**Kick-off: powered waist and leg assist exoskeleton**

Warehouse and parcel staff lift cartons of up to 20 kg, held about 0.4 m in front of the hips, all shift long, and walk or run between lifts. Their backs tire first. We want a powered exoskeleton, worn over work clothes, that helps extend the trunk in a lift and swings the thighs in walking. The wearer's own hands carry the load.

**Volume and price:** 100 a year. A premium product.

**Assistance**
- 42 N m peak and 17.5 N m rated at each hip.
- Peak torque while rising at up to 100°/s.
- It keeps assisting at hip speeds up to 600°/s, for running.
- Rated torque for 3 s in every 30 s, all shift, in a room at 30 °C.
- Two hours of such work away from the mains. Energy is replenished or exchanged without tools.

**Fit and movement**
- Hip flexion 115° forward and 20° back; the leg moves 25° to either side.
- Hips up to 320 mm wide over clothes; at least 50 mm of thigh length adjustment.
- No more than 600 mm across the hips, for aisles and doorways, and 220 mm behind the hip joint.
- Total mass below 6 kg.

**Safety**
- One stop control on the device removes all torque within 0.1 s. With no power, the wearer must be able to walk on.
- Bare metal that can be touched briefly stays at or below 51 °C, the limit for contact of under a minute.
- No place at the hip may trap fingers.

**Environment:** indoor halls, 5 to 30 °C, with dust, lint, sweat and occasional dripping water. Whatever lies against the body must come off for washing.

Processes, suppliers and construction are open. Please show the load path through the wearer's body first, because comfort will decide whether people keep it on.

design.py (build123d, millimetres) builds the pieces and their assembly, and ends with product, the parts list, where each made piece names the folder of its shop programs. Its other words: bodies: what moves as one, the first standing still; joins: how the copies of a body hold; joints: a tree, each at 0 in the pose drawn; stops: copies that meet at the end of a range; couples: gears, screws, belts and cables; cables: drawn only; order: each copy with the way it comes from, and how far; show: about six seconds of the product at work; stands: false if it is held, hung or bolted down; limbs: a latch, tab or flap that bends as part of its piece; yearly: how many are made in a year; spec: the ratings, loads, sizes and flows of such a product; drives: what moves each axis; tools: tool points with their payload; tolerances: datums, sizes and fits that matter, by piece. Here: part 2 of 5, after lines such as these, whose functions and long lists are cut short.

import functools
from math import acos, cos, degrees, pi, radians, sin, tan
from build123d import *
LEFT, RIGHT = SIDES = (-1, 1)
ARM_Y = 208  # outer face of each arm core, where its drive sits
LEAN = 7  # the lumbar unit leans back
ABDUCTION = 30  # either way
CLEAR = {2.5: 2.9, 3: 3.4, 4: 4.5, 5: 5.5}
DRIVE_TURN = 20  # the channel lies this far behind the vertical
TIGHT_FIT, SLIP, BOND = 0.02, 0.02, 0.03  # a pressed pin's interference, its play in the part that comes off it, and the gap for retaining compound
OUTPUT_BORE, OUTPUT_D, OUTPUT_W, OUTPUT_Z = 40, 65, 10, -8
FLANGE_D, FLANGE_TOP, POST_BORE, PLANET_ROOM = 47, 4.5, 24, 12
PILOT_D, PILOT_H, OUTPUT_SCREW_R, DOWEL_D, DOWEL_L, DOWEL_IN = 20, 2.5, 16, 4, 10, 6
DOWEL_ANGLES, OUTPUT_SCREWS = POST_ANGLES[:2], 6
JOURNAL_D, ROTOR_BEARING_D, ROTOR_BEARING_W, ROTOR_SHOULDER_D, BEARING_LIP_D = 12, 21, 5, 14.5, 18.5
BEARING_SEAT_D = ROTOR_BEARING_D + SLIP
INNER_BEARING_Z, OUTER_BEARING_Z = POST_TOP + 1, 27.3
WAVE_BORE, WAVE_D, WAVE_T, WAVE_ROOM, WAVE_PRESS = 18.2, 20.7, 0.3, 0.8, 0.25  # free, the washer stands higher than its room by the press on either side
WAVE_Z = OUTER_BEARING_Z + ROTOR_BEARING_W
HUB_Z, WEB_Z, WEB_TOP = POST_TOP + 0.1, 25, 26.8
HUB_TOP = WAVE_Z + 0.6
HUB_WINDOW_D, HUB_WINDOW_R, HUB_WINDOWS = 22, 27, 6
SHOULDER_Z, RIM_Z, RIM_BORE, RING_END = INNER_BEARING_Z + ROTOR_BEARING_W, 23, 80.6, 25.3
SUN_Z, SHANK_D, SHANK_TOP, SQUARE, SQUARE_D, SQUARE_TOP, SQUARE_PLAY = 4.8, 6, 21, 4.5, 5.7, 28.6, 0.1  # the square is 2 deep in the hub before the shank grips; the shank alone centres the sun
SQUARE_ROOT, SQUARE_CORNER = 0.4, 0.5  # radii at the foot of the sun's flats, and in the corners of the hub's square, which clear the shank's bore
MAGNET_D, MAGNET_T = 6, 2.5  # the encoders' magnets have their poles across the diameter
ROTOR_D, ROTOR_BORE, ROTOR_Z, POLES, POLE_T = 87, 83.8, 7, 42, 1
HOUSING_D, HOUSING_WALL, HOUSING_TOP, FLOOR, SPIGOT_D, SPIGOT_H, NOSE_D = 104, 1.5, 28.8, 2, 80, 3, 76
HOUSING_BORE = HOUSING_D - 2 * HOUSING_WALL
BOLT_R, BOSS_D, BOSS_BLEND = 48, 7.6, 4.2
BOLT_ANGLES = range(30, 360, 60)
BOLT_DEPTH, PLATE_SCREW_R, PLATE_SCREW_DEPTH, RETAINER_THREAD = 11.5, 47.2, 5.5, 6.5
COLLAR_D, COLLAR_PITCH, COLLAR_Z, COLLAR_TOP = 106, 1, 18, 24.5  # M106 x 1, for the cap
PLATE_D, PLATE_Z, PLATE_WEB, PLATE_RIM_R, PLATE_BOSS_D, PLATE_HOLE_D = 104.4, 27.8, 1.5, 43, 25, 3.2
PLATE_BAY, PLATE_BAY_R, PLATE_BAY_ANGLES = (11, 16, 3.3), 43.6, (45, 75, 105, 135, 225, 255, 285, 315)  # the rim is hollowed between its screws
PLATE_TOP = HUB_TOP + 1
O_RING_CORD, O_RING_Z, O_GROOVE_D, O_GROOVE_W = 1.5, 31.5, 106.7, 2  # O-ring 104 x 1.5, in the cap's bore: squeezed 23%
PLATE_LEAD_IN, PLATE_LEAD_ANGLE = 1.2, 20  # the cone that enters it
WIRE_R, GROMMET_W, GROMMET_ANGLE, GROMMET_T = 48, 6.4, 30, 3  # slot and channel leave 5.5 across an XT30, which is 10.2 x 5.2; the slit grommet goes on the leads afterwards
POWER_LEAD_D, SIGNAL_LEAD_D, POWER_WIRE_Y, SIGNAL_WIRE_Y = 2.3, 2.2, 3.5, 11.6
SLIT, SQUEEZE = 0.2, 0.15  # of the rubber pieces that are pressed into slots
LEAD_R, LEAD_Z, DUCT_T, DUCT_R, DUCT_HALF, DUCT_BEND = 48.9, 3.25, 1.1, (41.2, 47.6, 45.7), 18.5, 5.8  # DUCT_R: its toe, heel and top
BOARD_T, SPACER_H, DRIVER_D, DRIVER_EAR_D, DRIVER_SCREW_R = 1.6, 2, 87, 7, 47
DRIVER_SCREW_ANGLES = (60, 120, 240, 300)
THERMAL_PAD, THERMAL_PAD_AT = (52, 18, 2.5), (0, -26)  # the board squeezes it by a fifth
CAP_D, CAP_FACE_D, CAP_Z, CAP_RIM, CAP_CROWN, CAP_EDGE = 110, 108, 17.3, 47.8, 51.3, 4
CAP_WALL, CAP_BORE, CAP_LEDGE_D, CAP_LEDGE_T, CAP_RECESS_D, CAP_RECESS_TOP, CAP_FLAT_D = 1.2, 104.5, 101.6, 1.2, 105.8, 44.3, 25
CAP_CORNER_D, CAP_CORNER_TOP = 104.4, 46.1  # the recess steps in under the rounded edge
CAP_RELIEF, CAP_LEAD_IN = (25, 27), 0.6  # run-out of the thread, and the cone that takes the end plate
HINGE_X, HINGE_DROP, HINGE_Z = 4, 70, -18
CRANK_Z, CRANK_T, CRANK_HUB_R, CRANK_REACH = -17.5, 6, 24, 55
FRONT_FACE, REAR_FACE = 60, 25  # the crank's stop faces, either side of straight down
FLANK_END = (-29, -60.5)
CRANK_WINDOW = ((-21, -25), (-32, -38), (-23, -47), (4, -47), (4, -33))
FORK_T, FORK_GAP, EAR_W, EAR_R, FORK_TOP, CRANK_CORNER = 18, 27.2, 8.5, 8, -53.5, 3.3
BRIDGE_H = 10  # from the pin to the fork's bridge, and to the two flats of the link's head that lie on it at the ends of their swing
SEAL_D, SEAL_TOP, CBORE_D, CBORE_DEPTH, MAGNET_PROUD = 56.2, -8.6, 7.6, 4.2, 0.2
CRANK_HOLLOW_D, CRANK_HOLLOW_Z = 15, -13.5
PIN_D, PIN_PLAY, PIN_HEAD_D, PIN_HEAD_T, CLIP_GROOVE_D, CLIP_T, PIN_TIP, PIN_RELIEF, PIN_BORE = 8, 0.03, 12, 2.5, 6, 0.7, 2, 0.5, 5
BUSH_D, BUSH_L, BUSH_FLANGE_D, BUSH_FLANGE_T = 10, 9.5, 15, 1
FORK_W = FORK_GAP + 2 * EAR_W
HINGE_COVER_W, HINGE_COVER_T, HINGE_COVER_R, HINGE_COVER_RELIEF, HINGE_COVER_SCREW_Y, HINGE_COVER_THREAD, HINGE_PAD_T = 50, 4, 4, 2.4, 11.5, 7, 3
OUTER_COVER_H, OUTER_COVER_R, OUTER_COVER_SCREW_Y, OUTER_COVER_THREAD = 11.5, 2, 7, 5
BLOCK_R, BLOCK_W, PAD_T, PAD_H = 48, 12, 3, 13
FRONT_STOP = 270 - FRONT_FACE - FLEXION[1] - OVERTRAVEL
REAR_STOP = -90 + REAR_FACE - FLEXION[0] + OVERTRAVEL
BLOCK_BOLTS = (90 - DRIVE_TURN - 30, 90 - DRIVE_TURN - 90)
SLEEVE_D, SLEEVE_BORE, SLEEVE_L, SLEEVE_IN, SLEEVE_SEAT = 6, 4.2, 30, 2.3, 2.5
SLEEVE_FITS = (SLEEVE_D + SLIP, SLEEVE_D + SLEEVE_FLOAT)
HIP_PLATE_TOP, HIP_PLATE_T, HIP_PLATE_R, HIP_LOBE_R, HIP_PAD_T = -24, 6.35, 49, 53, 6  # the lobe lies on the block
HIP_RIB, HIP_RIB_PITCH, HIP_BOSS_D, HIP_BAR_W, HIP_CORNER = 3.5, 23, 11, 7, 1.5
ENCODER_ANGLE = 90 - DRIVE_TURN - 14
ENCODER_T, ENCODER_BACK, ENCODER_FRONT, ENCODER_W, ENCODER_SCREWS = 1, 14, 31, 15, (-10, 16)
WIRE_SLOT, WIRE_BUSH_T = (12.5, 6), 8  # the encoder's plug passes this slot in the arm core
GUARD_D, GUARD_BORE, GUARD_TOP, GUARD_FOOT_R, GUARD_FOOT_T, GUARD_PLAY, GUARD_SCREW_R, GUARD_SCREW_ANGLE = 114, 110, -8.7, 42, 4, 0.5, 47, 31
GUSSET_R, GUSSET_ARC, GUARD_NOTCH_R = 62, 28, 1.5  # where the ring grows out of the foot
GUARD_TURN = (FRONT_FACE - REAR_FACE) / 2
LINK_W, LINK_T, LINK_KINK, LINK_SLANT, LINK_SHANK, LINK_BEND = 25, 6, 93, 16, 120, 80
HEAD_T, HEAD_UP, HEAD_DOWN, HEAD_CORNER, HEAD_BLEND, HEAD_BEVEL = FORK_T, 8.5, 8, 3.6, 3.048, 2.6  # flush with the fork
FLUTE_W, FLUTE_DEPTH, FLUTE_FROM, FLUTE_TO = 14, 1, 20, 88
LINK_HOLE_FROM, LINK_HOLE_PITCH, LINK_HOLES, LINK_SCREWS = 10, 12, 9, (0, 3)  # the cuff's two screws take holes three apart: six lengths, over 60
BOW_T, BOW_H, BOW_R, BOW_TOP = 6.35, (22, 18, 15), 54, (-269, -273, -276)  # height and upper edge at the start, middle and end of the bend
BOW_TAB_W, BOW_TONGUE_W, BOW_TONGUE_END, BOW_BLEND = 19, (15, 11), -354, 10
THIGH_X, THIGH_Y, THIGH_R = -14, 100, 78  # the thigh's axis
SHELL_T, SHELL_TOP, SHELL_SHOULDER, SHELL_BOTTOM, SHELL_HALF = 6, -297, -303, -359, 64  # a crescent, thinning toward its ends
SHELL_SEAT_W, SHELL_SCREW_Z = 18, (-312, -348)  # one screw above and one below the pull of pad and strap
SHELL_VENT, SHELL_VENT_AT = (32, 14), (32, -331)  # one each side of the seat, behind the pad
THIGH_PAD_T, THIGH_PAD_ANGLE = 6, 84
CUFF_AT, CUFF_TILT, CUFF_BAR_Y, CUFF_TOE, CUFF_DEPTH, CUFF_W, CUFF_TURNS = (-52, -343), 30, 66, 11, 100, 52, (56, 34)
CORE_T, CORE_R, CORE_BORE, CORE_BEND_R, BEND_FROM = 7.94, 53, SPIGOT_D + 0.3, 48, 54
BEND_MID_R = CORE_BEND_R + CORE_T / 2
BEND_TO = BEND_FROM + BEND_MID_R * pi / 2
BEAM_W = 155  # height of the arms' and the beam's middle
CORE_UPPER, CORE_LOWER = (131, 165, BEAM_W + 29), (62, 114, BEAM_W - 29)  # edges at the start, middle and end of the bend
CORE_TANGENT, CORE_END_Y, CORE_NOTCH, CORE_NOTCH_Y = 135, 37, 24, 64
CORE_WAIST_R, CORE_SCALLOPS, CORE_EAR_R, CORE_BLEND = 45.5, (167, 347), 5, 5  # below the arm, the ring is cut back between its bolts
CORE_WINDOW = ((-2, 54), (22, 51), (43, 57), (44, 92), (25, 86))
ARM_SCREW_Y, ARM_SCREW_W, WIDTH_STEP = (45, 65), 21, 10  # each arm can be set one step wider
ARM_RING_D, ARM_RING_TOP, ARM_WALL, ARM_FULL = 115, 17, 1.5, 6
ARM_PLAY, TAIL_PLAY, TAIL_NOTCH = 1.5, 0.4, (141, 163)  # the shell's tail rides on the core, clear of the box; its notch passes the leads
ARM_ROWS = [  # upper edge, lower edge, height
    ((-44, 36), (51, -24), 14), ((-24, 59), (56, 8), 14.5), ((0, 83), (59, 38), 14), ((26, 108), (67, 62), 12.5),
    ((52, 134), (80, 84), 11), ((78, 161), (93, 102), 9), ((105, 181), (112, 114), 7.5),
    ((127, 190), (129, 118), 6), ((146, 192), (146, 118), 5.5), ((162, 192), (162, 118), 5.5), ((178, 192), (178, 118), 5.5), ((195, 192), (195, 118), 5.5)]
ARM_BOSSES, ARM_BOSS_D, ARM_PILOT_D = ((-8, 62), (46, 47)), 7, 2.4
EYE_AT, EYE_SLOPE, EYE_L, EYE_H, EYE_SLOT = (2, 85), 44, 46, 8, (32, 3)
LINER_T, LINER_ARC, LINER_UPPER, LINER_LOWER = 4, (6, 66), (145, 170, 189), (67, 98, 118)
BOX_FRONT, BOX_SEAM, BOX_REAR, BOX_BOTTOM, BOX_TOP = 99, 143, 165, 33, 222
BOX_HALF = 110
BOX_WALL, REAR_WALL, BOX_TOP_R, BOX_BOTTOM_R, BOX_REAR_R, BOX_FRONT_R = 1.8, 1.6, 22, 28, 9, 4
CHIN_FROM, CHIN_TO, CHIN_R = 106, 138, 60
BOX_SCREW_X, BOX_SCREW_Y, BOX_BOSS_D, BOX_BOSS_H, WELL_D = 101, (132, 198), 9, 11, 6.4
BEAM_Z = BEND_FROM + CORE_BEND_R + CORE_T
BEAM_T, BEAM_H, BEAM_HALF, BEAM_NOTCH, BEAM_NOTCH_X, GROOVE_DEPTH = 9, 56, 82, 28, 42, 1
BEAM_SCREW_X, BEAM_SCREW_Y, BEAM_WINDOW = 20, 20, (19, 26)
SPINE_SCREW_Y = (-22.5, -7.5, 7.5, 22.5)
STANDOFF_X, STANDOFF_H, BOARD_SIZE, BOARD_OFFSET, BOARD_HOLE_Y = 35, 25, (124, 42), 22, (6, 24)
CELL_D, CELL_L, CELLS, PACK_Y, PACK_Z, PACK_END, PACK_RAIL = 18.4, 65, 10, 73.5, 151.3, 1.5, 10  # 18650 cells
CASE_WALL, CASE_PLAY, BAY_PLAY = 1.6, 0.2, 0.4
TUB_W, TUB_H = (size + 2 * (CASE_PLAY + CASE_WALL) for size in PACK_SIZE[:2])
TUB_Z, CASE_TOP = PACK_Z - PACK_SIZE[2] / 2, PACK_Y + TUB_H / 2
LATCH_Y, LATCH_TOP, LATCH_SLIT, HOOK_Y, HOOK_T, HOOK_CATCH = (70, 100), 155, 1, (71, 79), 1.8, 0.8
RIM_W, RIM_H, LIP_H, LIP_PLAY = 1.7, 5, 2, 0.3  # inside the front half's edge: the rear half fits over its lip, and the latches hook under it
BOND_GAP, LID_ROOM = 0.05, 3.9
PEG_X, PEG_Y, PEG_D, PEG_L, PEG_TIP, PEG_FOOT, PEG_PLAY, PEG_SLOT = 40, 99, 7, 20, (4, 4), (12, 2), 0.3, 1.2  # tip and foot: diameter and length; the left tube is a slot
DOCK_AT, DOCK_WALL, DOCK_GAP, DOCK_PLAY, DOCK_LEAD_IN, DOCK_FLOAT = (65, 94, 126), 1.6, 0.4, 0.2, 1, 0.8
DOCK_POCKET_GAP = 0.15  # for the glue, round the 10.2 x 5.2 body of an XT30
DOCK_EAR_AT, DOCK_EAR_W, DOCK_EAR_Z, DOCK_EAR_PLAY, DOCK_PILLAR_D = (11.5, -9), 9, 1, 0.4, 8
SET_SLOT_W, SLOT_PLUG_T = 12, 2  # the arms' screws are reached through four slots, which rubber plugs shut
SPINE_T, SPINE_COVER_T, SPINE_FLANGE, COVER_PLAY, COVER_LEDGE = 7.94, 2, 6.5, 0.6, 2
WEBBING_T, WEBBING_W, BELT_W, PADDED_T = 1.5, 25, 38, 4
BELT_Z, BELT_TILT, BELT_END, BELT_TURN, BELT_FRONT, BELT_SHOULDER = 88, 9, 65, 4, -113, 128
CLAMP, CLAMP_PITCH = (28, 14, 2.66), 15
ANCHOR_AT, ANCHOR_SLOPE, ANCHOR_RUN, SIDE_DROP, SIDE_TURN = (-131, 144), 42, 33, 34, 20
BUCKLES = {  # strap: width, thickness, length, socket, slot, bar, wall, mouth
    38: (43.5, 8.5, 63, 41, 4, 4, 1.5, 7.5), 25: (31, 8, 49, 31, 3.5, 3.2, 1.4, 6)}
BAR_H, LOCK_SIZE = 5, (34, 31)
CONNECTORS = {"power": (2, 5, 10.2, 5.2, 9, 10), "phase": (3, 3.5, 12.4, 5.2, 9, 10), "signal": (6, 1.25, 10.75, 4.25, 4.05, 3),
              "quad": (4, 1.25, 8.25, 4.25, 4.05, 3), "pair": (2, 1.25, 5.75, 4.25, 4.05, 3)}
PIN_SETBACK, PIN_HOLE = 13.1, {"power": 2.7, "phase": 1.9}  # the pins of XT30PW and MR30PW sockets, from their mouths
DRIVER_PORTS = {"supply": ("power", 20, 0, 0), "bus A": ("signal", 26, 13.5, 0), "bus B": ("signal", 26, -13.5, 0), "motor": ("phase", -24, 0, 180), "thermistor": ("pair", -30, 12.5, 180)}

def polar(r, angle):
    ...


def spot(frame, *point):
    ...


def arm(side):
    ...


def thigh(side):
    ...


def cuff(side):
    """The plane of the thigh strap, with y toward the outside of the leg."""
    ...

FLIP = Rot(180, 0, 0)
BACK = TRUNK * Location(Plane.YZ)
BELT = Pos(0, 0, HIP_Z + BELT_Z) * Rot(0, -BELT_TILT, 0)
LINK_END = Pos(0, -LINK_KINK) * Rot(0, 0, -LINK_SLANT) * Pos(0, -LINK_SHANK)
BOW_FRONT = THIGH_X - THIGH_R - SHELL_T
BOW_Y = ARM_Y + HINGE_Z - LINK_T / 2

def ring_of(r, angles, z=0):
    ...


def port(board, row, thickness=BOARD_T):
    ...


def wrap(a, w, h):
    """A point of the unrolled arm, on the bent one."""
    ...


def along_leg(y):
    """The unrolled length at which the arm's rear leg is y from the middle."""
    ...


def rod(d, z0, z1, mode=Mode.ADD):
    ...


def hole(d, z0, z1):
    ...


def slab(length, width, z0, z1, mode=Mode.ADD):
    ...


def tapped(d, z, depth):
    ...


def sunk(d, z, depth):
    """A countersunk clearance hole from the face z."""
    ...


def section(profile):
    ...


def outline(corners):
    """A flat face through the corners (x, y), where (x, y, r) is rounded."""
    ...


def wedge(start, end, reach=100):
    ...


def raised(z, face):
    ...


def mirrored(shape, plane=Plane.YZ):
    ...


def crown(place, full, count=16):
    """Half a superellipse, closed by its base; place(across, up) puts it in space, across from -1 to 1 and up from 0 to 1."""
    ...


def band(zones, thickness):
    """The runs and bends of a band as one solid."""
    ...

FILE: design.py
HUB_PROFILE = [(SHANK_D / 2, HUB_Z, 0.3), (JOURNAL_D / 2, HUB_Z, 0.4), (JOURNAL_D / 2, SHOULDER_Z), (ROTOR_SHOULDER_D / 2, SHOULDER_Z),
               (ROTOR_SHOULDER_D / 2, WEB_Z), (RIM_BORE / 2, WEB_Z), (RIM_BORE / 2, RIM_Z), (ROTOR_BORE / 2 - 0.03, RIM_Z, 0.4), (ROTOR_BORE / 2 - 0.03, RING_END), (ROTOR_D / 2, RING_END),
               (ROTOR_D / 2, WEB_TOP), (ROTOR_SHOULDER_D / 2, WEB_TOP), (ROTOR_SHOULDER_D / 2, OUTER_BEARING_Z), (JOURNAL_D / 2, OUTER_BEARING_Z), (JOURNAL_D / 2, HUB_TOP, 0.4),
               (MAGNET_D / 2 + 0.05, HUB_TOP, 0.3), (MAGNET_D / 2 + 0.05, HUB_TOP - MAGNET_T), (SQUARE / 2 - 0.1, HUB_TOP - MAGNET_T), (SQUARE / 2 - 0.1, SHANK_TOP + 0.7), (SHANK_D / 2, SHANK_TOP + 0.2)]  # the cone leads the square in


def make_rotor_hub():
    with BuildPart() as hub:
        revolve(section(HUB_PROFILE), Axis.Z)
        with BuildSketch(Plane.XY.offset(HUB_Z)):
            RectangleRounded(SQUARE, SQUARE, SQUARE_CORNER)
        extrude(amount=HUB_TOP - HUB_Z, mode=Mode.SUBTRACT)
        with PolarLocations(HUB_WINDOW_R, HUB_WINDOWS):
            hole(HUB_WINDOW_D, WEB_Z, WEB_TOP)
    return hub.part


PLATE_PROFILE = [(BEARING_SEAT_D / 2, PLATE_Z, 0.3), (PLATE_BOSS_D / 2, PLATE_Z), (PLATE_BOSS_D / 2, PLATE_TOP - PLATE_WEB), (PLATE_RIM_R, PLATE_TOP - PLATE_WEB), (PLATE_RIM_R, PLATE_Z),
                 (HOUSING_BORE / 2 - 0.02, PLATE_Z, 0.3), (HOUSING_BORE / 2 - 0.02, HOUSING_TOP + 0.1), (PLATE_D / 2, HOUSING_TOP + 0.1),
                 (PLATE_D / 2, PLATE_TOP - PLATE_LEAD_IN), (PLATE_D / 2 - PLATE_LEAD_IN * tan(radians(PLATE_LEAD_ANGLE)), PLATE_TOP),
                 (BEARING_LIP_D / 2, PLATE_TOP), (BEARING_LIP_D / 2, WAVE_Z + WAVE_ROOM), (BEARING_SEAT_D / 2, WAVE_Z + WAVE_ROOM)]


def grommet_outline(more=0):
    with BuildSketch() as slot:
        SlotArc(Edge.make_circle(WIRE_R, start_angle=-GROMMET_ANGLE / 2, end_angle=GROMMET_ANGLE / 2), GROMMET_W + 2 * more)
    return slot.sketch


def plate_bays():
    with BuildSketch() as bays:
        with Locations(*[Rot(0, 0, angle) * Pos(PLATE_BAY_R, 0) for angle in PLATE_BAY_ANGLES]):
            RectangleRounded(*PLATE_BAY)
    return bays.sketch


def make_end_plate():
    with BuildPart() as plate:
        revolve(section(PLATE_PROFILE), Axis.Z)
        extrude(raised(PLATE_Z, plate_bays()), PLATE_TOP - PLATE_WEB - PLATE_Z, mode=Mode.SUBTRACT)
        with Locations(*ring_of(PLATE_SCREW_R, BOLT_ANGLES)):
            hole(PLATE_HOLE_D, PLATE_Z, PLATE_TOP)
        with Locations(*ring_of(DRIVER_SCREW_R, DRIVER_SCREW_ANGLES)):
            hole(2.5, PLATE_Z, PLATE_TOP)
        for turn in (0, 180):
            extrude(Rot(0, 0, turn) * raised(PLATE_Z, grommet_outline()), PLATE_TOP - PLATE_Z, dir=(0, 0, 1), mode=Mode.SUBTRACT)
    return plate.part


def on_wire_circle(y):
    return ((WIRE_R ** 2 - y ** 2) ** 0.5, y)


def slit_hole(d):
    """A hole for a lead, slit open toward +x."""
    with BuildSketch() as way:
        Circle(d / 2)
        Rectangle(2 * d, SLIT, align=(Align.MIN, Align.CENTER))
    return way.sketch


def make_grommet():
    with BuildPart() as grommet:
        with BuildSketch():
            add(grommet_outline(SQUEEZE))
            with Locations(*[on_wire_circle(way * y) for way in (-1, 1) for y in (POWER_WIRE_Y, SIGNAL_WIRE_Y)]):
                add(slit_hole(POWER_LEAD_D), mode=Mode.SUBTRACT)
        extrude(amount=GROMMET_T, dir=(0, 0, 1))
    return grommet.part


def make_lead_guide():
    toe, heel, neck = DUCT_R
    low, top, wall = LEAD_Z + POWER_LEAD_D / 2 + 0.1, PLATE_Z - 0.2, HOUSING_BORE / 2 - BOND_GAP
    face = [(toe, low + DUCT_T), (heel - DUCT_T - 0.1, low + DUCT_T, DUCT_BEND - DUCT_T), (neck - DUCT_T, top)]
    with BuildPart() as guide:
        revolve(Rot(0, 0, -DUCT_HALF) * Plane.XZ.location * outline(face + [(wall, top), (wall, FLOOR), (toe, FLOOR)]), Axis.Z, 2 * DUCT_HALF)
        duct = [(toe - 1, low), (heel, low, DUCT_BEND), (neck, top), (neck, top + 1), (wall + 1, top + 1), (wall + 1, 0), (toe - 1, 0)]
        revolve(Rot(0, 0, 1.6 - DUCT_HALF) * Plane.XZ.location * outline(duct), Axis.Z, 2 * (DUCT_HALF - 1.6), mode=Mode.SUBTRACT)
    return guide.part


def socket_pins(ports, kind):
    count, pitch = CONNECTORS[kind][:2]
    return [port(Location(), row, 0) * Pos(-PIN_SETBACK, (k - (count - 1) / 2) * pitch) for row in ports.values() if row[0] == kind for k in range(count)]


def make_driver_board():
    with BuildPart() as board:
        with BuildSketch() as shape:
            Circle(DRIVER_D / 2)
            for angle in DRIVER_SCREW_ANGLES:
                with Locations(Rot(0, 0, angle) * Pos(DRIVER_SCREW_R - 5, 0)):
                    SlotCenterToCenter(10, DRIVER_EAR_D)
            fillet([v for v in shape.vertices() if abs(Vector(v).length - DRIVER_D / 2) < 0.01 and abs(v.Y) > 1], 1.5)
        extrude(amount=BOARD_T)
        with Locations(*ring_of(DRIVER_SCREW_R, DRIVER_SCREW_ANGLES)):
            hole(2.7, 0, BOARD_T)
        for kind, d in PIN_HOLE.items():
            with Locations(*socket_pins(DRIVER_PORTS, kind)):
                hole(d, 0, BOARD_T)
    return board.part


def cap_outside():
    with BuildSketch() as half:
        with BuildLine():
            Polyline((0, CAP_CROWN), (0, CAP_Z), (CAP_D / 2, CAP_Z), (CAP_FACE_D / 2, CAP_RIM))
            TangentArc((0, CAP_CROWN), (CAP_FACE_D / 2, CAP_RIM), tangent=(1, 0))
        make_face()
        fillet(half.vertices().sort_by_distance((CAP_FACE_D / 2, CAP_RIM, 0))[0], CAP_EDGE)
    return half.sketch


DOME_R = ((CAP_FACE_D / 2) ** 2 + (CAP_CROWN - CAP_RIM) ** 2) / (2 * (CAP_CROWN - CAP_RIM))
CAP_MOUTH_R, CAP_RELIEF_R = COLLAR_D / 2 - 0.54 * COLLAR_PITCH, COLLAR_D / 2 + 0.15
O_GROOVE = (O_RING_Z - O_GROOVE_W / 2, O_RING_Z + O_GROOVE_W / 2)
CAP_SEAL = [(CAP_MOUTH_R, CAP_RELIEF[1]), (CAP_BORE / 2, CAP_RELIEF[1] + CAP_LEAD_IN), (CAP_BORE / 2, PLATE_TOP), (CAP_LEDGE_D / 2, PLATE_TOP)]
CAP_CEILING = [(d / 2, CAP_CROWN - DOME_R + ((DOME_R - CAP_WALL) ** 2 - d ** 2 / 4) ** 0.5) for d in (CAP_LEDGE_D, CAP_FLAT_D)]


def make_drive_cap():
    with BuildPart() as cap:
        revolve(Plane.XZ * cap_outside(), Axis.Z)
        with BuildSketch(Plane.XZ):  # thread, seal bore, ledge and ceiling
            with BuildLine():
                Polyline(CAP_CEILING[1], (0, CAP_CEILING[1][1]), (0, CAP_Z), (CAP_RELIEF_R, CAP_Z), (COLLAR_D / 2, CAP_Z + 0.15), (COLLAR_D / 2, CAP_RELIEF[1]), *CAP_SEAL, CAP_CEILING[0])
                RadiusArc(*CAP_CEILING, CAP_WALL - DOME_R)
            make_face()
        revolve(axis=Axis.Z, mode=Mode.SUBTRACT)
        hole(2 * CAP_RELIEF_R, *CAP_RELIEF)
        hole(O_GROOVE_D, *O_GROOVE)
        hole(CAP_RECESS_D, PLATE_TOP + CAP_LEDGE_T, CAP_RECESS_TOP)
        hole(CAP_CORNER_D, CAP_RECESS_TOP, CAP_CORNER_TOP)
    return cap.part


# ================================================================ crank, stops and hip plate
FORK_FRONT, FORK_REAR, FORK_BOTTOM = HINGE_X - FORK_W / 2, HINGE_X + FORK_W / 2, -HINGE_DROP - FORK_T / 2


def fork_gap():
    """The room between the ears, up to the bridge that stops the link; the corners are relieved for the bushes' flanges."""
    relief = BUSH_FLANGE_D / 2 + 0.2
    with BuildSketch() as gap:
        with Locations((HINGE_X, -HINGE_DROP)):
            with Locations((0, relief)):
                Rectangle(FORK_GAP, 2 * FORK_T, align=(Align.CENTER, Align.MAX))
            Rectangle(FORK_GAP - 2 * CRANK_CORNER, 2 * BRIDGE_H)
        with Locations(*[(HINGE_X + way * (FORK_GAP / 2 - CRANK_CORNER), relief - HINGE_DROP) for way in (-1, 1)]):
            Circle(CRANK_CORNER)
    return gap.sketch


def crank_outline():
    with BuildSketch() as shape:
        add(outline([(0, 0), (*polar(CRANK_REACH + 1, 270 - FRONT_FACE), 2), (*FLANK_END, 3), (FORK_FRONT, FLANK_END[1], CRANK_CORNER), (FORK_FRONT, -HINGE_DROP), (FORK_REAR, -HINGE_DROP),
                     (FORK_REAR, FORK_TOP), polar(CRANK_REACH, REAR_FACE - 90)]))
        Circle(CRANK_HUB_R)
        fillet([v for v in shape.vertices() if abs(Vector(v).length - CRANK_HUB_R) < 0.01 and v.Y < -1], 5)
    return shape.sketch


def crank_window():
    return outline([(*corner, CRANK_CORNER) for corner in CRANK_WINDOW])


GUARD_SCREWS = ring_of(GUARD_SCREW_R, [270 + way * GUARD_SCREW_ANGLE for way in (-1, 1)])
GUARD_TAPS = [Rot(0, 0, LEFT * GUARD_TURN) * place for place in GUARD_SCREWS]
HINGE_COVER_SCREWS = [Pos(way * (FORK_GAP + EAR_W) / 2, HINGE_COVER_SCREW_Y) for way in (-1, 1)]
HINGE_COVER_TAPS = [Pos(HINGE_X, -HINGE_DROP) * place for place in HINGE_COVER_SCREWS]
OUTER_COVER_SCREWS = [Pos(way * (FORK_GAP + EAR_W) / 2, OUTER_COVER_SCREW_Y) for way in (-1, 1)]
OUTER_COVER_TAPS = [Pos(HINGE_X, -HINGE_DROP) * place for place in OUTER_COVER_SCREWS]


@functools.cache
def make_left_crank():
    top = CRANK_Z + CRANK_T
    with BuildPart() as crank:
        extrude(raised(CRANK_Z, crank_outline()), CRANK_T, dir=(0, 0, 1))
        low, high = HINGE_Z - FORK_T / 2, HINGE_Z + FORK_T / 2
        extrude(Plane.YZ.offset(FORK_FRONT) * outline([(FORK_TOP, low), (FORK_TOP, high), (FORK_BOTTOM, high, EAR_R), (FORK_BOTTOM, low, EAR_R)]), FORK_W)
        with Locations(Pos(0, -HINGE_DROP, HINGE_Z) * Rot(0, 90, 0)):
            hole(BUSH_D, FORK_FRONT, FORK_REAR)
        extrude(raised(HINGE_Z - FORK_T / 2, fork_gap()), FORK_T, mode=Mode.SUBTRACT)
        extrude(raised(CRANK_Z, crank_window()), CRANK_T, mode=Mode.SUBTRACT)
        revolve(section([(0, top), (SEAL_D / 2, top), (SEAL_D / 2, SEAL_TOP), (FLANGE_D / 2, SEAL_TOP), (FLANGE_D / 2, OUTPUT_Z),  # a narrow gap in the retainer's bore keeps lint off the bearing's seal
                         (PILOT_D / 2 - 0.02, OUTPUT_Z), (PILOT_D / 2 - 0.02, OUTPUT_Z + PILOT_H, 0.4), (0, OUTPUT_Z + PILOT_H)]), Axis.Z)
        with PolarLocations(OUTPUT_SCREW_R, OUTPUT_SCREWS):
            hole(CLEAR[4], CRANK_Z, OUTPUT_Z)
            hole(CBORE_D, CRANK_Z, CRANK_Z + CBORE_DEPTH)
        with Locations(*ring_of(OUTPUT_SCREW_R, DOWEL_ANGLES)):
            hole(DOWEL_D + SLIP, CRANK_Z, OUTPUT_Z)
        with Locations(*GUARD_TAPS):
            hole(3, CRANK_Z, top)
        with Locations(*HINGE_COVER_TAPS):
            tapped(3, low, HINGE_COVER_THREAD)
        with Locations(*OUTER_COVER_TAPS):
            tapped(3, high, -OUTER_COVER_THREAD)
        hole(MAGNET_D + 0.1, CRANK_Z, CRANK_Z + MAGNET_T - MAGNET_PROUD)
        hole(CRANK_HOLLOW_D, CRANK_HOLLOW_Z, 0)
    return crank.part


def make_right_crank():
    return mirrored(make_left_crank())


def make_finger_guard():
    half = (FRONT_FACE + REAR_FACE) / 2
    gap = half + GUARD_PLAY + degrees(2 * GUARD_NOTCH_R / GUARD_BORE)
    with BuildPart() as guard:
        add(sleeve(GUARD_BORE, GUARD_D, CRANK_Z - GUARD_FOOT_T, GUARD_TOP))
        with BuildPart(mode=Mode.SUBTRACT) as notch:  # for the crank, with round corners
            extrude(raised(CRANK_Z, wedge(270 - gap, 270 + gap)), -CRANK_Z)
            fillet([e for e in notch.edges().group_by(Axis.Z)[0] if e.distance_to((0, 0, CRANK_Z)) < 0.01], GUARD_NOTCH_R)
        with BuildSketch(Plane.XY.offset(CRANK_Z)):
            for way in (-1, 1):
                add(outline([(0, 0), polar(GUARD_D / 2, 270), (*polar(GUSSET_R, 270 + way * (half - 6)), 5), (*polar(GUSSET_R, 270 + way * (half + 6)), 20), polar(GUARD_D / 2 - 0.5, 270 + way * (half + GUSSET_ARC))]))
            Circle(GUARD_BORE / 2, mode=Mode.SUBTRACT)
            with BuildSketch(mode=Mode.ADD):
                Circle(GUARD_D / 2)
                Circle(GUARD_FOOT_R, mode=Mode.SUBTRACT)
                add(wedge(270 - half + GUARD_PLAY, 270 + half - GUARD_PLAY), mode=Mode.INTERSECT)
        extrude(amount=-GUARD_FOOT_T)
        with Locations(*[Rot(0, 0, side * GUARD_TURN) * Pos(0, FORK_TOP + GUARD_PLAY - FORK_T / 2) for side in SIDES]):  # room for either crank's fork
            slab(GUARD_D, FORK_T, HIP_PLATE_TOP, 0, Mode.SUBTRACT)
        with Locations(*GUARD_SCREWS):
            sunk(3, CRANK_Z - GUARD_FOOT_T, GUARD_FOOT_T)
    return guard.part


def hinge_cover_outline():
    """Between the fork's ears it ends at the pin's height, so that the link doesn't close on its edge."""
    half, gap, top, bottom = HINGE_COVER_W / 2, FORK_GAP / 2, FORK_TOP + HINGE_DROP, FORK_BOTTOM + HINGE_DROP
    right = [(gap, 0), (gap, bottom, HINGE_COVER_R), (half, bottom, HINGE_COVER_R), (half, top, HINGE_COVER_R)]
    return outline(right + [(-c[0], *c[1:]) for c in right[::-1]])


def make_hinge_cover():
    with BuildPart() as cover:
        extrude(hinge_cover_outline(), HINGE_COVER_T)
        with Locations((0, BRIDGE_H / 2)):  # the corners of the link's head swing here
            slab(FORK_GAP, BRIDGE_H, 0, HINGE_COVER_RELIEF, Mode.SUBTRACT)
        with Locations(*HINGE_COVER_SCREWS):
            sunk(3, HINGE_COVER_T, -HINGE_COVER_T)
    return cover.part


def make_outer_hinge_cover():
    half = FORK_W / 2
    with BuildPart() as cover:
        extrude(outline([(x, y, OUTER_COVER_R) for x, y in ((-half, 0), (half, 0), (half, OUTER_COVER_H), (-half, OUTER_COVER_H))]), HINGE_COVER_T)
        with Locations((0, BRIDGE_H / 2)):
            slab(FORK_GAP, BRIDGE_H, 0, HINGE_COVER_RELIEF, Mode.SUBTRACT)
        with Locations(*OUTER_COVER_SCREWS):
            sunk(3, HINGE_COVER_T, -HINGE_COVER_T)
    return cover.part


def make_hinge_pad():
    with BuildPart() as pad:
        extrude(hinge_cover_outline(), HINGE_PAD_T)
    return pad.part


BLOCK_H = -HIP_PLATE_TOP - CORE_T
STOPS = [Rot(0, 0, FRONT_STOP) * Pos(BLOCK_R, 0) * Rot(90, 0, 0), Rot(0, 0, REAR_STOP) * Pos(BLOCK_R, 0) * Rot(-90, 0, 0)]  # z runs from each pad's face into the block


def block_outline():
    with BuildSketch() as shape:
        Circle(BLOCK_R + BLOCK_W / 2)
        Circle(BLOCK_R - BLOCK_W / 2, mode=Mode.SUBTRACT)
        add(wedge(REAR_STOP, FRONT_STOP), mode=Mode.INTERSECT)
        for angle in (FRONT_STOP, REAR_STOP):
            with Locations(Rot(0, 0, angle) * Pos(BLOCK_R, 0)):
                Rectangle(2 * BLOCK_W, 2 * PAD_T, mode=Mode.SUBTRACT)
        with Locations(Rot(0, 0, ENCODER_ANGLE) * Pos(WIRE_R - 7, 0)):  # way for the encoder's lead
            SlotCenterToCenter(10, 7, mode=Mode.SUBTRACT)
        with Locations(Rot(0, 0, sum(BLOCK_BOLTS) / 2)):
            SlotArc(Edge.make_circle(BLOCK_R, start_angle=-19, end_angle=19), 8, mode=Mode.SUBTRACT)
    return shape.sketch


def make_stop_block():
    with BuildPart() as block:
        extrude(block_outline(), BLOCK_H, dir=(0, 0, 1))
        with Locations(*ring_of(BOLT_R, BLOCK_BOLTS)):
            hole(SLEEVE_D - TIGHT_FIT, 0, BLOCK_H)
    return block.part


def hip_plate_outline():
    with BuildSketch() as shape:
        Circle(HIP_LOBE_R)
        add(wedge(REAR_STOP + 3, FRONT_STOP - 3), mode=Mode.INTERSECT)
        Circle(HIP_PLATE_R)
        fillet([v for v in shape.vertices() if Vector(v).length > HIP_PLATE_R + 1 and abs(v.Y) > 1], HIP_CORNER)
        fillet([v for v in shape.vertices() if abs(Vector(v).length - HIP_PLATE_R) < 0.01 and abs(v.Y) > 1], HIP_CORNER)
    return shape.sketch


def hip_plate_windows():
    """Four, between the rim and three ribs that run from the block to the free edge; the encoder sits on a bar across the middle one."""
    with BuildSketch() as windows:
        with Locations(Rot(0, 0, (FRONT_STOP + REAR_STOP) / 2)):
            Circle(HIP_PLATE_R - HIP_RIB)
            with GridLocations(0, HIP_RIB_PITCH, 1, 3):
                Rectangle(2 * HIP_PLATE_R, HIP_RIB, mode=Mode.SUBTRACT)
        with Locations(*ring_of(BOLT_R, BLOCK_BOLTS)):
            Circle(HIP_BOSS_D / 2, mode=Mode.SUBTRACT)
        with Locations(Rot(0, 0, ENCODER_ANGLE) * Pos(sum(ENCODER_SCREWS) / 2, 0)):
            SlotCenterToCenter(ENCODER_SCREWS[1] - ENCODER_SCREWS[0], HIP_BAR_W, mode=Mode.SUBTRACT)
        offset(amount=-HIP_CORNER)
        offset(amount=HIP_CORNER)
    return windows.sketch


def make_hip_plate():
    with BuildPart() as plate:
        extrude(hip_plate_outline(), HIP_PLATE_T, dir=(0, 0, 1))
        extrude(hip_plate_windows(), HIP_PLATE_T, dir=(0, 0, 1), mode=Mode.SUBTRACT)
        for place, d in zip(ring_of(BOLT_R, BLOCK_BOLTS), SLEEVE_FITS):
            with Locations(place):
                hole(d, 0, HIP_PLATE_T)
        with Locations(*[polar(r, ENCODER_ANGLE) for r in ENCODER_SCREWS]):
            hole(2.5, 0, HIP_PLATE_T)
    return plate.part


def make_hip_pad():
    with BuildPart() as pad:
        with BuildSketch():
            Circle(HIP_PLATE_R)
            with Locations(*ring_of(BOLT_R, BLOCK_BOLTS)):
                Circle(5, mode=Mode.SUBTRACT)
        extrude(amount=HIP_PAD_T)
    return pad.part


def make_encoder_board():
    with BuildPart() as board:
        with BuildSketch():
            with Locations(((ENCODER_FRONT - ENCODER_BACK) / 2, 0)):
                RectangleRounded(ENCODER_FRONT + ENCODER_BACK, ENCODER_W, 2)
        extrude(amount=ENCODER_T)
        with Locations(*[(x, 0) for x in ENCODER_SCREWS]):
            hole(2.7, 0, ENCODER_T)
    return board.part


def pad_of(length, width, thickness, corner):
    with BuildPart() as pad:
        with BuildSketch():
            RectangleRounded(length, width, corner)
        extrude(amount=thickness)
    return pad.part


def wire_slot(more=0):
    with BuildSketch() as slot:
        SlotOverall(*(size + 2 * more for size in WIRE_SLOT), rotation=90)
    return slot.sketch


def make_wire_bush():
    with BuildPart() as bush:
        with BuildSketch():
            add(wire_slot(SQUEEZE))
            add(slit_hole(SIGNAL_LEAD_D), mode=Mode.SUBTRACT)
        extrude(amount=WIRE_BUSH_T)
    return bush.part


def make_stop_pad():
    return pad_of(BLOCK_W - 1, PAD_H, PAD_T, 1)


def make_thermal_pad():
    return pad_of(*THERMAL_PAD, 4)


# ================================================================ thigh link and cuff
PIN_FLOAT, PIN_STOCK = 0.1, 0.1  # head and clip run clear of the ears; left on the shank for grinding
GROOVE_Z, PIN_BORE_END = FORK_W + 2 * PIN_FLOAT, FORK_W - 3
PIN_PROFILE = [(0, -PIN_HEAD_T), (PIN_HEAD_D / 2, -PIN_HEAD_T, 0.6), (PIN_HEAD_D / 2, 0), ((PIN_D - PIN_PLAY) / 2, 0), ((PIN_D - PIN_PLAY) / 2, GROOVE_Z), (CLIP_GROOVE_D / 2, GROOVE_Z),
               (CLIP_GROOVE_D / 2, GROOVE_Z + 0.8), ((PIN_D - PIN_PLAY) / 2, GROOVE_Z + 0.8), ((PIN_D - PIN_PLAY) / 2, GROOVE_Z + 0.8 + PIN_TIP, 0.6), (0, GROOVE_Z + 0.8 + PIN_TIP)]


def make_hinge_pin():
    with BuildPart() as pin:
        revolve(section(PIN_PROFILE), Axis.Z)
        with BuildSketch(Plane.XZ):  # run-out for the grinding wheel
            with Locations((PIN_D - PIN_STOCK, PIN_RELIEF)):
                SlotCenterToCenter(PIN_D, 2 * PIN_RELIEF)
        revolve(axis=Axis.Z, mode=Mode.SUBTRACT)
        hole(PIN_BORE, -PIN_HEAD_T, PIN_BORE_END)
    return pin.part


def link_outline():
    half, knee = LINK_W / 2, LINK_W / 2 * tan(radians(LINK_SLANT / 2))
    front, rear = (tuple(spot(LINK_END, way * half, 0))[:2] for way in (-1, 1))
    return outline([(-half, HEAD_UP, HEAD_CORNER), (-half, knee - LINK_KINK, LINK_BEND - half), (*front, 7), (*rear, 7), (half, -knee - LINK_KINK, LINK_BEND + half), (half, HEAD_UP, HEAD_CORNER)])


def link_flute():
    with BuildSketch() as flute:
        with Locations((0, -(FLUTE_FROM + FLUTE_TO) / 2)):
            SlotOverall(FLUTE_TO - FLUTE_FROM, FLUTE_W, rotation=90)
    return flute.sketch


LINK_PLACES = [LINK_END * Pos(0, LINK_HOLE_FROM + k * LINK_HOLE_PITCH) for k in range(LINK_HOLES)]

HEAD_FLAT = [(HEAD_UP, (BRIDGE_H - HEAD_UP * cos(radians(ABDUCTION))) / sin(radians(ABDUCTION))), ((BRIDGE_H - HEAD_T / 2 * sin(radians(ABDUCTION))) / cos(radians(ABDUCTION)), HEAD_T / 2)]


def make_thigh_link():
    head, blade, far = HEAD_T / 2, LINK_T / 2, -LINK_KINK - LINK_SHANK - 10
    side = [*HEAD_FLAT, (HEAD_BEVEL * tan(radians(ABDUCTION)) - HEAD_DOWN, head), (-HEAD_DOWN, head - HEAD_BEVEL), (-HEAD_DOWN, blade, HEAD_BLEND), (far, blade)]
    with BuildPart() as link:
        extrude(link_outline(), head, both=True)
        extrude(Plane.YZ * outline(side + [(c[0], -c[1], *c[2:]) for c in side[::-1]]), 60, both=True, mode=Mode.INTERSECT)
        for z in (-blade, blade - FLUTE_DEPTH):
            extrude(raised(z, link_flute()), FLUTE_DEPTH, mode=Mode.SUBTRACT)
        with Locations(*LINK_PLACES):
            hole(CLEAR[5], -blade, blade)
        with Locations(Rot(0, 90, 0)):
            hole(PIN_D, -LINK_W, LINK_W)
        hole(4, -head, head)  # for the set screw that locks the pin
    return link.part


BOW_START = BOW_FRONT + BOW_R  # where the bow leaves the link's plane
BOW_MID_R = BOW_R + BOW_T / 2
BOW_BOTTOM = [top - height for top, height in zip(BOW_TOP, BOW_H)]
BOW_SEATS = [Pos(HINGE_X, -HINGE_DROP) * LINK_PLACES[k] for k in LINK_SCREWS]
BOW_HOLES = [tuple(place.position)[:2] for place in BOW_SEATS]
SHELL_SCREWS = [Pos(BOW_FRONT - THIGH_X, 0, z) * Rot(0, -90, 0) for z in SHELL_SCREW_Z]


def curve(three, f):
    """A parabola through three values, at the start, middle and end."""
    return three[0] * (1 - f) * (1 - 2 * f) + three[1] * 4 * f * (1 - f) + three[2] * f * (2 * f - 1)


def bow_tab():
    (low, high), half = BOW_SEATS, BOW_TAB_W / 2
    corner = lambda seat, x, y, r: (*tuple(spot(seat, x, y))[:2], r)
    return outline([(BOW_START, BOW_TOP[0]), corner(low, -half, 6.5, 12), corner(high, 1 - half, 7.5, 7), corner(high, half - 1, 7.5, 7), corner(low, half, -13, 14), (BOW_START, BOW_BOTTOM[0])])


def bow_tip():
    """The bow's front end, and the tongue that runs down the shell."""
    middle, (root, tip) = BOW_Y - BOW_T - BOW_R - THIGH_Y, (w / 2 for w in BOW_TONGUE_W)
    return outline([(0, BOW_TOP[2]), (0, BOW_BOTTOM[2]), (middle - root, BOW_BOTTOM[2], BOW_BLEND), (middle - tip, BOW_TONGUE_END, 5), (middle + tip, BOW_TONGUE_END, 5), (middle + root, BOW_TOP[2], 2 * BOW_BLEND)])


@functools.cache
def make_left_thigh_bow():
    """About the hip centre, in the wearer's directions."""
    centre = Vector(BOW_START, BOW_T + BOW_R - BOW_Y, 0)
    lines = []
    for f in (k / 8 for k in range(9)):
        normal = Vector(-sin(f * pi / 2), -cos(f * pi / 2), 0)
        lines.append((*(centre + normal * BOW_MID_R + Vector(0, 0, curve(edge, f)) for edge in (BOW_TOP, BOW_BOTTOM)), normal))
    with BuildPart() as bow:
        add(band([lines], BOW_T))
        extrude(Plane.XZ.offset(BOW_Y - BOW_T) * bow_tab(), BOW_T)
        extrude(Plane.YZ.offset(BOW_FRONT - BOW_T) * Pos(centre.Y, 0) * bow_tip(), BOW_T)
        with Locations(*[Pos(x, -BOW_Y, z) * Rot(-90, 0, 0) for x, z in BOW_HOLES]):
            hole(5, 0, BOW_T)
        with Locations(*[Pos(THIGH_X, -THIGH_Y) * place for place in SHELL_SCREWS]):
            hole(CLEAR[4], 0, BOW_T)
    return bow.part


def make_right_thigh_bow():
    return mirrored(make_left_thigh_bow(), Plane.XZ)


SLOT_L, BAR_W = BUCKLES[WEBBING_W][4:6]


def cuff_bar(way):
    """The middle of the shell's outer (1) or inner (-1) strap bar, in the strap's plane: x along the strap, z away from the leg."""
    return Pos(0, way * CUFF_BAR_Y) * Rot(0, 0, way * CUFF_TOE) * Rot(-way * 90, 0, 0)


def make_thigh_shell():
    front = [(SHELL_SEAT_W, SHELL_TOP, 30), (SHELL_HALF, SHELL_SHOULDER - 8, 8), (SHELL_HALF, SHELL_BOTTOM + 8, 8), (SHELL_HALF - 24, SHELL_BOTTOM, 30)]
    with BuildPart() as shell:
        extrude(Plane.YZ * outline(front + [(-c[0], *c[1:]) for c in front[::-1]]), -100)
        with BuildPart(mode=Mode.INTERSECT):
            with Locations((0.1 - SHELL_T, 0)):
                rod(2 * THIGH_R, SHELL_BOTTOM - 1, SHELL_TOP + 1)
            slab(2 * (THIGH_R + SHELL_T), SHELL_SEAT_W, SHELL_BOTTOM - 1, SHELL_TOP + 1)  # seat for the bow's tongue
        hole(2 * THIGH_R, SHELL_BOTTOM - 1, SHELL_TOP + 1)
        with BuildSketch(Plane.YZ):
            with Locations(*[(way * SHELL_VENT_AT[0], SHELL_VENT_AT[1]) for way in (-1, 1)]):
                SlotOverall(*SHELL_VENT)
        extrude(amount=-100, mode=Mode.SUBTRACT)
        for way in (-1, 1):  # ears for the strap
            with BuildSketch(Plane(thigh(RIGHT).inverse() * cuff(RIGHT) * cuff_bar(way))):
                with Locations((BAR_W / 2 - 13, 0)):
                    RectangleRounded(26, WEBBING_W + 8, 3)
                with Locations((-(BAR_W + SLOT_L) / 2, 0)):
                    Rectangle(SLOT_L, WEBBING_W + 1, mode=Mode.SUBTRACT)
            extrude(amount=BAR_H / 2, both=True)
            with Locations(thigh(RIGHT).inverse() * cuff(RIGHT) * cuff_bar(way) * Pos(BAR_W / 2, 0)):
                for z in (-1, 1):
                    slab(2 * (BAR_W + SLOT_L), WEBBING_W + 1, z * BAR_H / 2, z * 3 * BAR_H, Mode.SUBTRACT)
                with Locations((-BAR_W - SLOT_L / 2, 0)):
                    slab(SLOT_L, WEBBING_W + 1, -BAR_H, BAR_H, Mode.SUBTRACT)
        with Locations(*SHELL_SCREWS):
            hole(5, -10, 0)
    return shell.part


THIGH_PAD_Z = (SHELL_BOTTOM + 5, SHELL_SHOULDER - 5)


def make_thigh_pad():
    with BuildPart() as pad:
        revolve(section([(THIGH_R - THIGH_PAD_T, THIGH_PAD_Z[0]), (THIGH_R, THIGH_PAD_Z[0]), (THIGH_R, THIGH_PAD_Z[1]), (THIGH_R - THIGH_PAD_T, THIGH_PAD_Z[1])]), Axis.Z, THIGH_PAD_ANGLE)
    return pad.part


# ================================================================ side arms
def left_arm_place(world):
    return arm(LEFT).inverse() * world


def belt_anchor(side):
    """On the inner face of an arm core: x along the belt, z toward the wearer."""
    return BELT * Pos(BELT_END - CLAMP[0] / 2 - 1, side * (ARM_Y - CORE_T)) * Rot(side * 90, 0, 0)


def webbing_anchor(side):
    return BACK * Pos(-side * ANCHOR_AT[0], ANCHOR_AT[1], BEAM_Z - CORE_T) * Rot(0, 0, 90 + side * (90 + ANCHOR_SLOPE)) * FLIP


def arm_screws(side):
    return [BACK * Pos(side * y, BEAM_W + way * ARM_SCREW_W, BEAM_Z - CORE_T) * FLIP for y in ARM_SCREW_Y for way in (-1, 1)]


def clamp_screws(anchor, z=0):
    return [anchor * Pos(way * CLAMP_PITCH / 2, 0, z) for way in (-1, 1)]


def core_front():
    """The arm core's flat part, round the drive."""
    with BuildSketch(mode=Mode.PRIVATE) as scallops:
        add(wedge(*CORE_SCALLOPS))
        Circle(CORE_WAIST_R, mode=Mode.SUBTRACT)
        with Locations(*CORE_BOLTS):
            Circle(CORE_EAR_R + 0.05, mode=Mode.SUBTRACT)
        fillet([v for v in scallops.vertices() if abs(Vector(v).length - CORE_WAIST_R) < 0.01], CORE_BLEND)
    with BuildSketch() as shape:
        Circle(CORE_R)
        add(outline([(0, 0), polar(CORE_R, -1), (BEND_FROM, CORE_LOWER[0]), (BEND_FROM, CORE_UPPER[0]), polar(CORE_R, CORE_TANGENT)]))
        add(scallops.sketch, mode=Mode.SUBTRACT)
        add(Rot(0, 0, ENCODER_ANGLE + LEAN) * Pos(WIRE_R, 0) * wire_slot(), mode=Mode.SUBTRACT)
        add(outline([(*corner, CORE_BLEND) for corner in CORE_WINDOW]), mode=Mode.SUBTRACT)
    return shape.sketch


def core_leg():
    length, fork = (along_leg(y) - BEND_TO for y in (CORE_END_Y, CORE_NOTCH_Y))
    low, high = BEAM_W - CORE_NOTCH / 2, BEAM_W + CORE_NOTCH / 2
    return outline([(0, CORE_LOWER[2]), (length, CORE_LOWER[2], 4), (length, low, 4), (fork, low, 10), (fork, high, 10), (length, high, 4), (length, CORE_UPPER[2], 4), (0, CORE_UPPER[2])])


def bend_lines(lower, upper, h, arc=(0, 90)):
    lines = []
    for f in (k / 8 for k in range(9)):
        turn = radians(arc[0] + (arc[1] - arc[0]) * f)
        lines.append((*(wrap(BEND_FROM + BEND_MID_R * turn, curve(edge, f), h) for edge in (lower, upper)), Vector(sin(turn), 0, cos(turn))))
    return lines


CORE_BOLTS = ring_of(BOLT_R, [90 - DRIVE_TURN + LEAN + a for a in BOLT_ANGLES])
CORE_SCREWS, CORE_SLEEVES = CORE_BOLTS[:-len(BLOCK_BOLTS)], ring_of(BOLT_R, [a + LEAN for a in BLOCK_BOLTS])
CORE_TAPS = [left_arm_place(p) for anchor in (belt_anchor(LEFT), webbing_anchor(LEFT)) for p in clamp_screws(anchor)]


@functools.cache
def make_left_arm_core():
    with BuildPart() as core:
        add(band([bend_lines(CORE_LOWER, CORE_UPPER, -CORE_T / 2)], CORE_T))
        extrude(core_front(), CORE_T, dir=(0, 0, -1))
        extrude(Plane(wrap(BEND_TO, 0, -CORE_T), x_dir=(0, 0, -1), z_dir=(1, 0, 0)) * core_leg(), CORE_T)
        hole(CORE_BORE, -CORE_T, 0)
        with Locations(*CORE_SCREWS):
            hole(CLEAR[4], -CORE_T, 0)
        for place, d in zip(CORE_SLEEVES, SLEEVE_FITS):
            with Locations(place):
                hole(d, -CORE_T, 0)
        with Locations(*ARM_BOSSES):
            hole(CLEAR[3], -CORE_T, 0)
        with Locations(*CORE_TAPS):
            hole(4, -CORE_T, 0)
        with Locations(*map(left_arm_place, arm_screws(LEFT))):
            sunk(5, 0, -CORE_T)
    return core.part


def make_right_arm_core():
    return mirrored(make_left_arm_core())


def arm_body(wall):
    """The arm's swept skin, or with a wall the room inside it."""
    under, wires = CORE_T + 2 + wall / 2, []
    for k, (upper, lower, height) in enumerate(ARM_ROWS):
        middle, half = (Vector(upper) + Vector(lower)) / 2, (Vector(upper) - Vector(lower)) / 2
        half *= 1 - 1.1 * wall / half.length
        middle -= Vector(wall * (k == len(ARM_ROWS) - 1), 0)
        wires.append(crown(lambda across, up: wrap(*tuple(middle + half * across)[:2], up * (height - wall + under) - under), ARM_FULL, 24))
    return Solid.make_loft(wires)


@functools.cache
def make_left_arm_shell():
    inner = BEND_FROM + CORE_BEND_R
    with BuildPart() as shell:
        with BuildSketch(Plane.XZ) as ring:
            add(outline([(0, -CORE_T - 4), (ARM_RING_D / 2, -CORE_T - 4), (ARM_RING_D / 2, ARM_RING_TOP, 2), (0, ARM_RING_TOP)]))
        revolve(axis=Axis.Z)
        add(arm_body(0))
        with BuildSketch(Plane.XY.offset(-CORE_T + 1)):  # strap eye
            with Locations(Pos(*EYE_AT) * Rot(0, 0, EYE_SLOPE)):
                add(outline([(-EYE_L / 2 - 6, -3), (EYE_L / 2 + 6, -3), (EYE_L / 2 - 2, EYE_H, 4), (2 - EYE_L / 2, EYE_H, 4)]))
                with Locations((0, EYE_H - 3 - EYE_SLOT[1] / 2)):
                    SlotOverall(*EYE_SLOT, mode=Mode.SUBTRACT)
        extrude(amount=4)
        add(arm_body(ARM_WALL), mode=Mode.SUBTRACT)
        hole(ARM_RING_D - 2 * ARM_WALL, -20, ARM_RING_TOP - 5)
        with BuildPart(mode=Mode.ADD):
            with Locations(*ARM_BOSSES):
                rod(ARM_BOSS_D, 0, ARM_RING_TOP)
            add(arm_body(ARM_WALL / 2), mode=Mode.INTERSECT)
        with Locations(*ARM_BOSSES):
            hole(ARM_PILOT_D, 0, 9)
        hole(COLLAR_D + 0.6, -20, 30)
        (end, _), (_, bottom), height = ARM_ROWS[-1]
        with BuildSketch(Plane(wrap(end + 1, 0, 0), x_dir=(0, 1, 0), z_dir=(0, 0, -1))):  # the tail's wall straddles core and leads, and drains below
            low, high, room = bottom + ARM_WALL + 1, CORE_UPPER[2] + TAIL_PLAY, height - ARM_WALL - 0.1
            add(outline([(low, -2 * CORE_T), (low, TAIL_PLAY, 2), (TAIL_NOTCH[0], TAIL_PLAY), (TAIL_NOTCH[0], room), (TAIL_NOTCH[1], room), (TAIL_NOTCH[1], TAIL_PLAY), (high, TAIL_PLAY), (high, -2 * CORE_T)]))
        extrude(amount=-ARM_WALL - 2, mode=Mode.SUBTRACT)
        with BuildSketch(Plane.XZ):  # trimmed flush with the core's inner face
            add(outline([(-70, -CORE_T), (inner, -CORE_T, CORE_BEND_R), (inner, -150), (-70, -150)]))
        extrude(amount=250, both=True, mode=Mode.SUBTRACT)
    return shell.part


def make_right_arm_shell():
    return mirrored(make_left_arm_shell())


def liner_lines():
    return bend_lines(LINER_LOWER, LINER_UPPER, -CORE_T - LINER_T / 2, LINER_ARC)


def make_left_arm_liner():
    with BuildPart() as liner:
        add(band([liner_lines()], LINER_T))
    return liner.part


def make_right_arm_liner():
    return mirrored(make_left_arm_liner())


# ================================================================ lumbar unit
BEAM_TAPS = [(side * (y + step), way * ARM_SCREW_W) for side in SIDES for y in ARM_SCREW_Y for step in (0, WIDTH_STEP) for way in (-1, 1)]
BEAM_SCREWS = [(side * BEAM_SCREW_X, way * BEAM_SCREW_Y) for side in SIDES for way in (-1, 1)]
STANDOFFS = [(side * STANDOFF_X, way * y) for way in (-1, 1) for side in SIDES for y in BOARD_HOLE_Y]
BOX_SCREWS = [(side * BOX_SCREW_X, y) for side in SIDES for y in BOX_SCREW_Y]
GROOVE_W = SPINE_T + 0.36


def beam_outline():
    half = [(BEAM_HALF, -BEAM_H / 2, 3), (BEAM_HALF, -BEAM_NOTCH / 2, 3), (BEAM_NOTCH_X, -BEAM_NOTCH / 2, 7), (BEAM_NOTCH_X, BEAM_NOTCH / 2, 7), (BEAM_HALF, BEAM_NOTCH / 2, 3), (BEAM_HALF, BEAM_H / 2, 3)]
    return outline(half + [(-x, -y, r) for x, y, r in half])


def beam_window(side):
    with BuildSketch() as window:
        with Locations((side * BEAM_SCREW_X, 0)):
            RectangleRounded(*BEAM_WINDOW, 6.5)
    return window.sketch


def make_cross_beam():
    with BuildPart() as beam:
        extrude(beam_outline(), BEAM_T)
        for side in SIDES:
            extrude(beam_window(side), BEAM_T, mode=Mode.SUBTRACT)
        slab(GROOVE_W, BEAM_H, BEAM_T - GROOVE_DEPTH, BEAM_T, Mode.SUBTRACT)
        for d, places in ((5, BEAM_TAPS), (4, BEAM_SCREWS), (3, STANDOFFS), (CLEAR[4], [(0, y) for y in SPINE_SCREW_Y])):
            with Locations(*places):
                hole(d, 0, BEAM_T)
    return beam.part


def box_outline(inset):
    half, bottom, top = BOX_HALF - inset, BOX_BOTTOM + inset, BOX_TOP - inset
    return outline([(-half, bottom, BOX_BOTTOM_R - inset), (half, bottom, BOX_BOTTOM_R - inset), (half, top, BOX_TOP_R - inset), (-half, top, BOX_TOP_R - inset)])


@functools.cache
def box_body(inset):
    slope = (CHIN_TO - BOX_FRONT) / (CHIN_FROM - BOX_BOTTOM)
    front, knee = BOX_FRONT + inset, CHIN_FROM + inset / 4
    with BuildPart() as body:
        extrude(raised(BOX_FRONT - 5, box_outline(inset)), BOX_REAR - inset - BOX_FRONT + 5)
        fillet(body.edges().group_by(Axis.Z)[-1], BOX_REAR_R - inset)
        extrude(Plane.YZ * outline([(BOX_TOP + 5, front), (knee, front, CHIN_R - inset), (BOX_BOTTOM - 5, front + slope * (knee - BOX_BOTTOM + 5)), (BOX_BOTTOM - 5, 80), (BOX_TOP + 5, 80)]), 2 * BOX_HALF, both=True, mode=Mode.SUBTRACT)
        face = [f for f in body.faces() if f.normal_at().Z < -0.5]
        fillet([e for f in face for e in f.edges() if not (abs(e.center().X) < 1 and BOX_BOTTOM + 20 < e.center().Y < BOX_TOP - 20)], BOX_FRONT_R - inset)
    return body.part


def box_part(y0, y1, z0, z1, wall=BOX_WALL):
    with BuildPart() as part:
        add(box_body(0))
        add(box_body(wall), mode=Mode.SUBTRACT)
        with Locations((0, (y0 + y1) / 2)):
            slab(4 * BOX_HALF, y1 - y0, z0, z1, Mode.INTERSECT)
    return part.part


def block(xs, ys, zs, mode=Mode.ADD):
    with Locations((sum(xs) / 2, sum(ys) / 2)):
        slab(abs(xs[1] - xs[0]), abs(ys[1] - ys[0]), *zs, mode)


def tub_outline(more=0):
    """The battery's tub, whose lower corners follow the box."""
    with BuildSketch() as tub:
        with Locations((0, PACK_Y)):
            Rectangle(TUB_W + 2 * more, TUB_H + 2 * more)
        add(box_outline(BOX_WALL + BAY_PLAY - more), mode=Mode.INTERSECT)
    return tub.sketch


def round_dock(more=0):
    """The pocket for the docking socket or its plug, or an outline so much wider."""
    width, height = (size + 2 * (DOCK_POCKET_GAP + more) for size in CONNECTORS["power"][2:4])
    with BuildSketch() as shape:
        RectangleRounded(height, width, more) if more > 0 else Rectangle(height, width)
    return shape.sketch


def peg_tube(side, more=0):
    with BuildSketch() as tube:
        with Locations((side * PEG_X, PEG_Y)):
            d = PEG_D + 2 * (PEG_PLAY + more)
            SlotCenterToCenter(PEG_SLOT, d) if side == LEFT else Circle(d / 2)
    return tube.sketch


def set_slot(more=0):
    with BuildSketch() as slot:
        SlotCenterToCenter(ARM_SCREW_Y[1] - ARM_SCREW_Y[0] + WIDTH_STEP, SET_SLOT_W + 2 * more)
    return slot.sketch


SET_SLOTS = [Pos(side * (sum(ARM_SCREW_Y) + WIDTH_STEP) / 2, BEAM_W + way * ARM_SCREW_W) for side in SIDES for way in (-1, 1)]
LID_Z, ACROSS, BOX_INSIDE = TUB_Z - CASE_WALL, (-BOX_HALF, BOX_HALF), BOX_HALF - BOX_WALL
LID_FACE, HOOK_BACK = LID_Z - LID_ROOM, BOX_INSIDE - RIM_W - CASE_PLAY - HOOK_T
DOCK_LEAD_Z = DOCK_AT[2] - CONNECTORS["power"][4] - 2.4
DOCK_EARS = [Pos(way * DOCK_EAR_AT[0], way * DOCK_EAR_AT[1], DOCK_EAR_Z) for way in (-1, 1)]
DOCK_SEATS = [Pos(*DOCK_AT) * ear for ear in DOCK_EARS]


def arm_window(more):
    """Round the tail of an arm shell, in the box's y and z."""
    upper, lower, height = ARM_ROWS[-1]
    low, high, near, far = lower[1] - more, upper[1] + more, BOX_FRONT + BOX_WALL + 0.1, BEAM_Z + height + more
    return outline([(low, near), (high, near), (high, far, 4 + more), (low, far, 4 + more)])
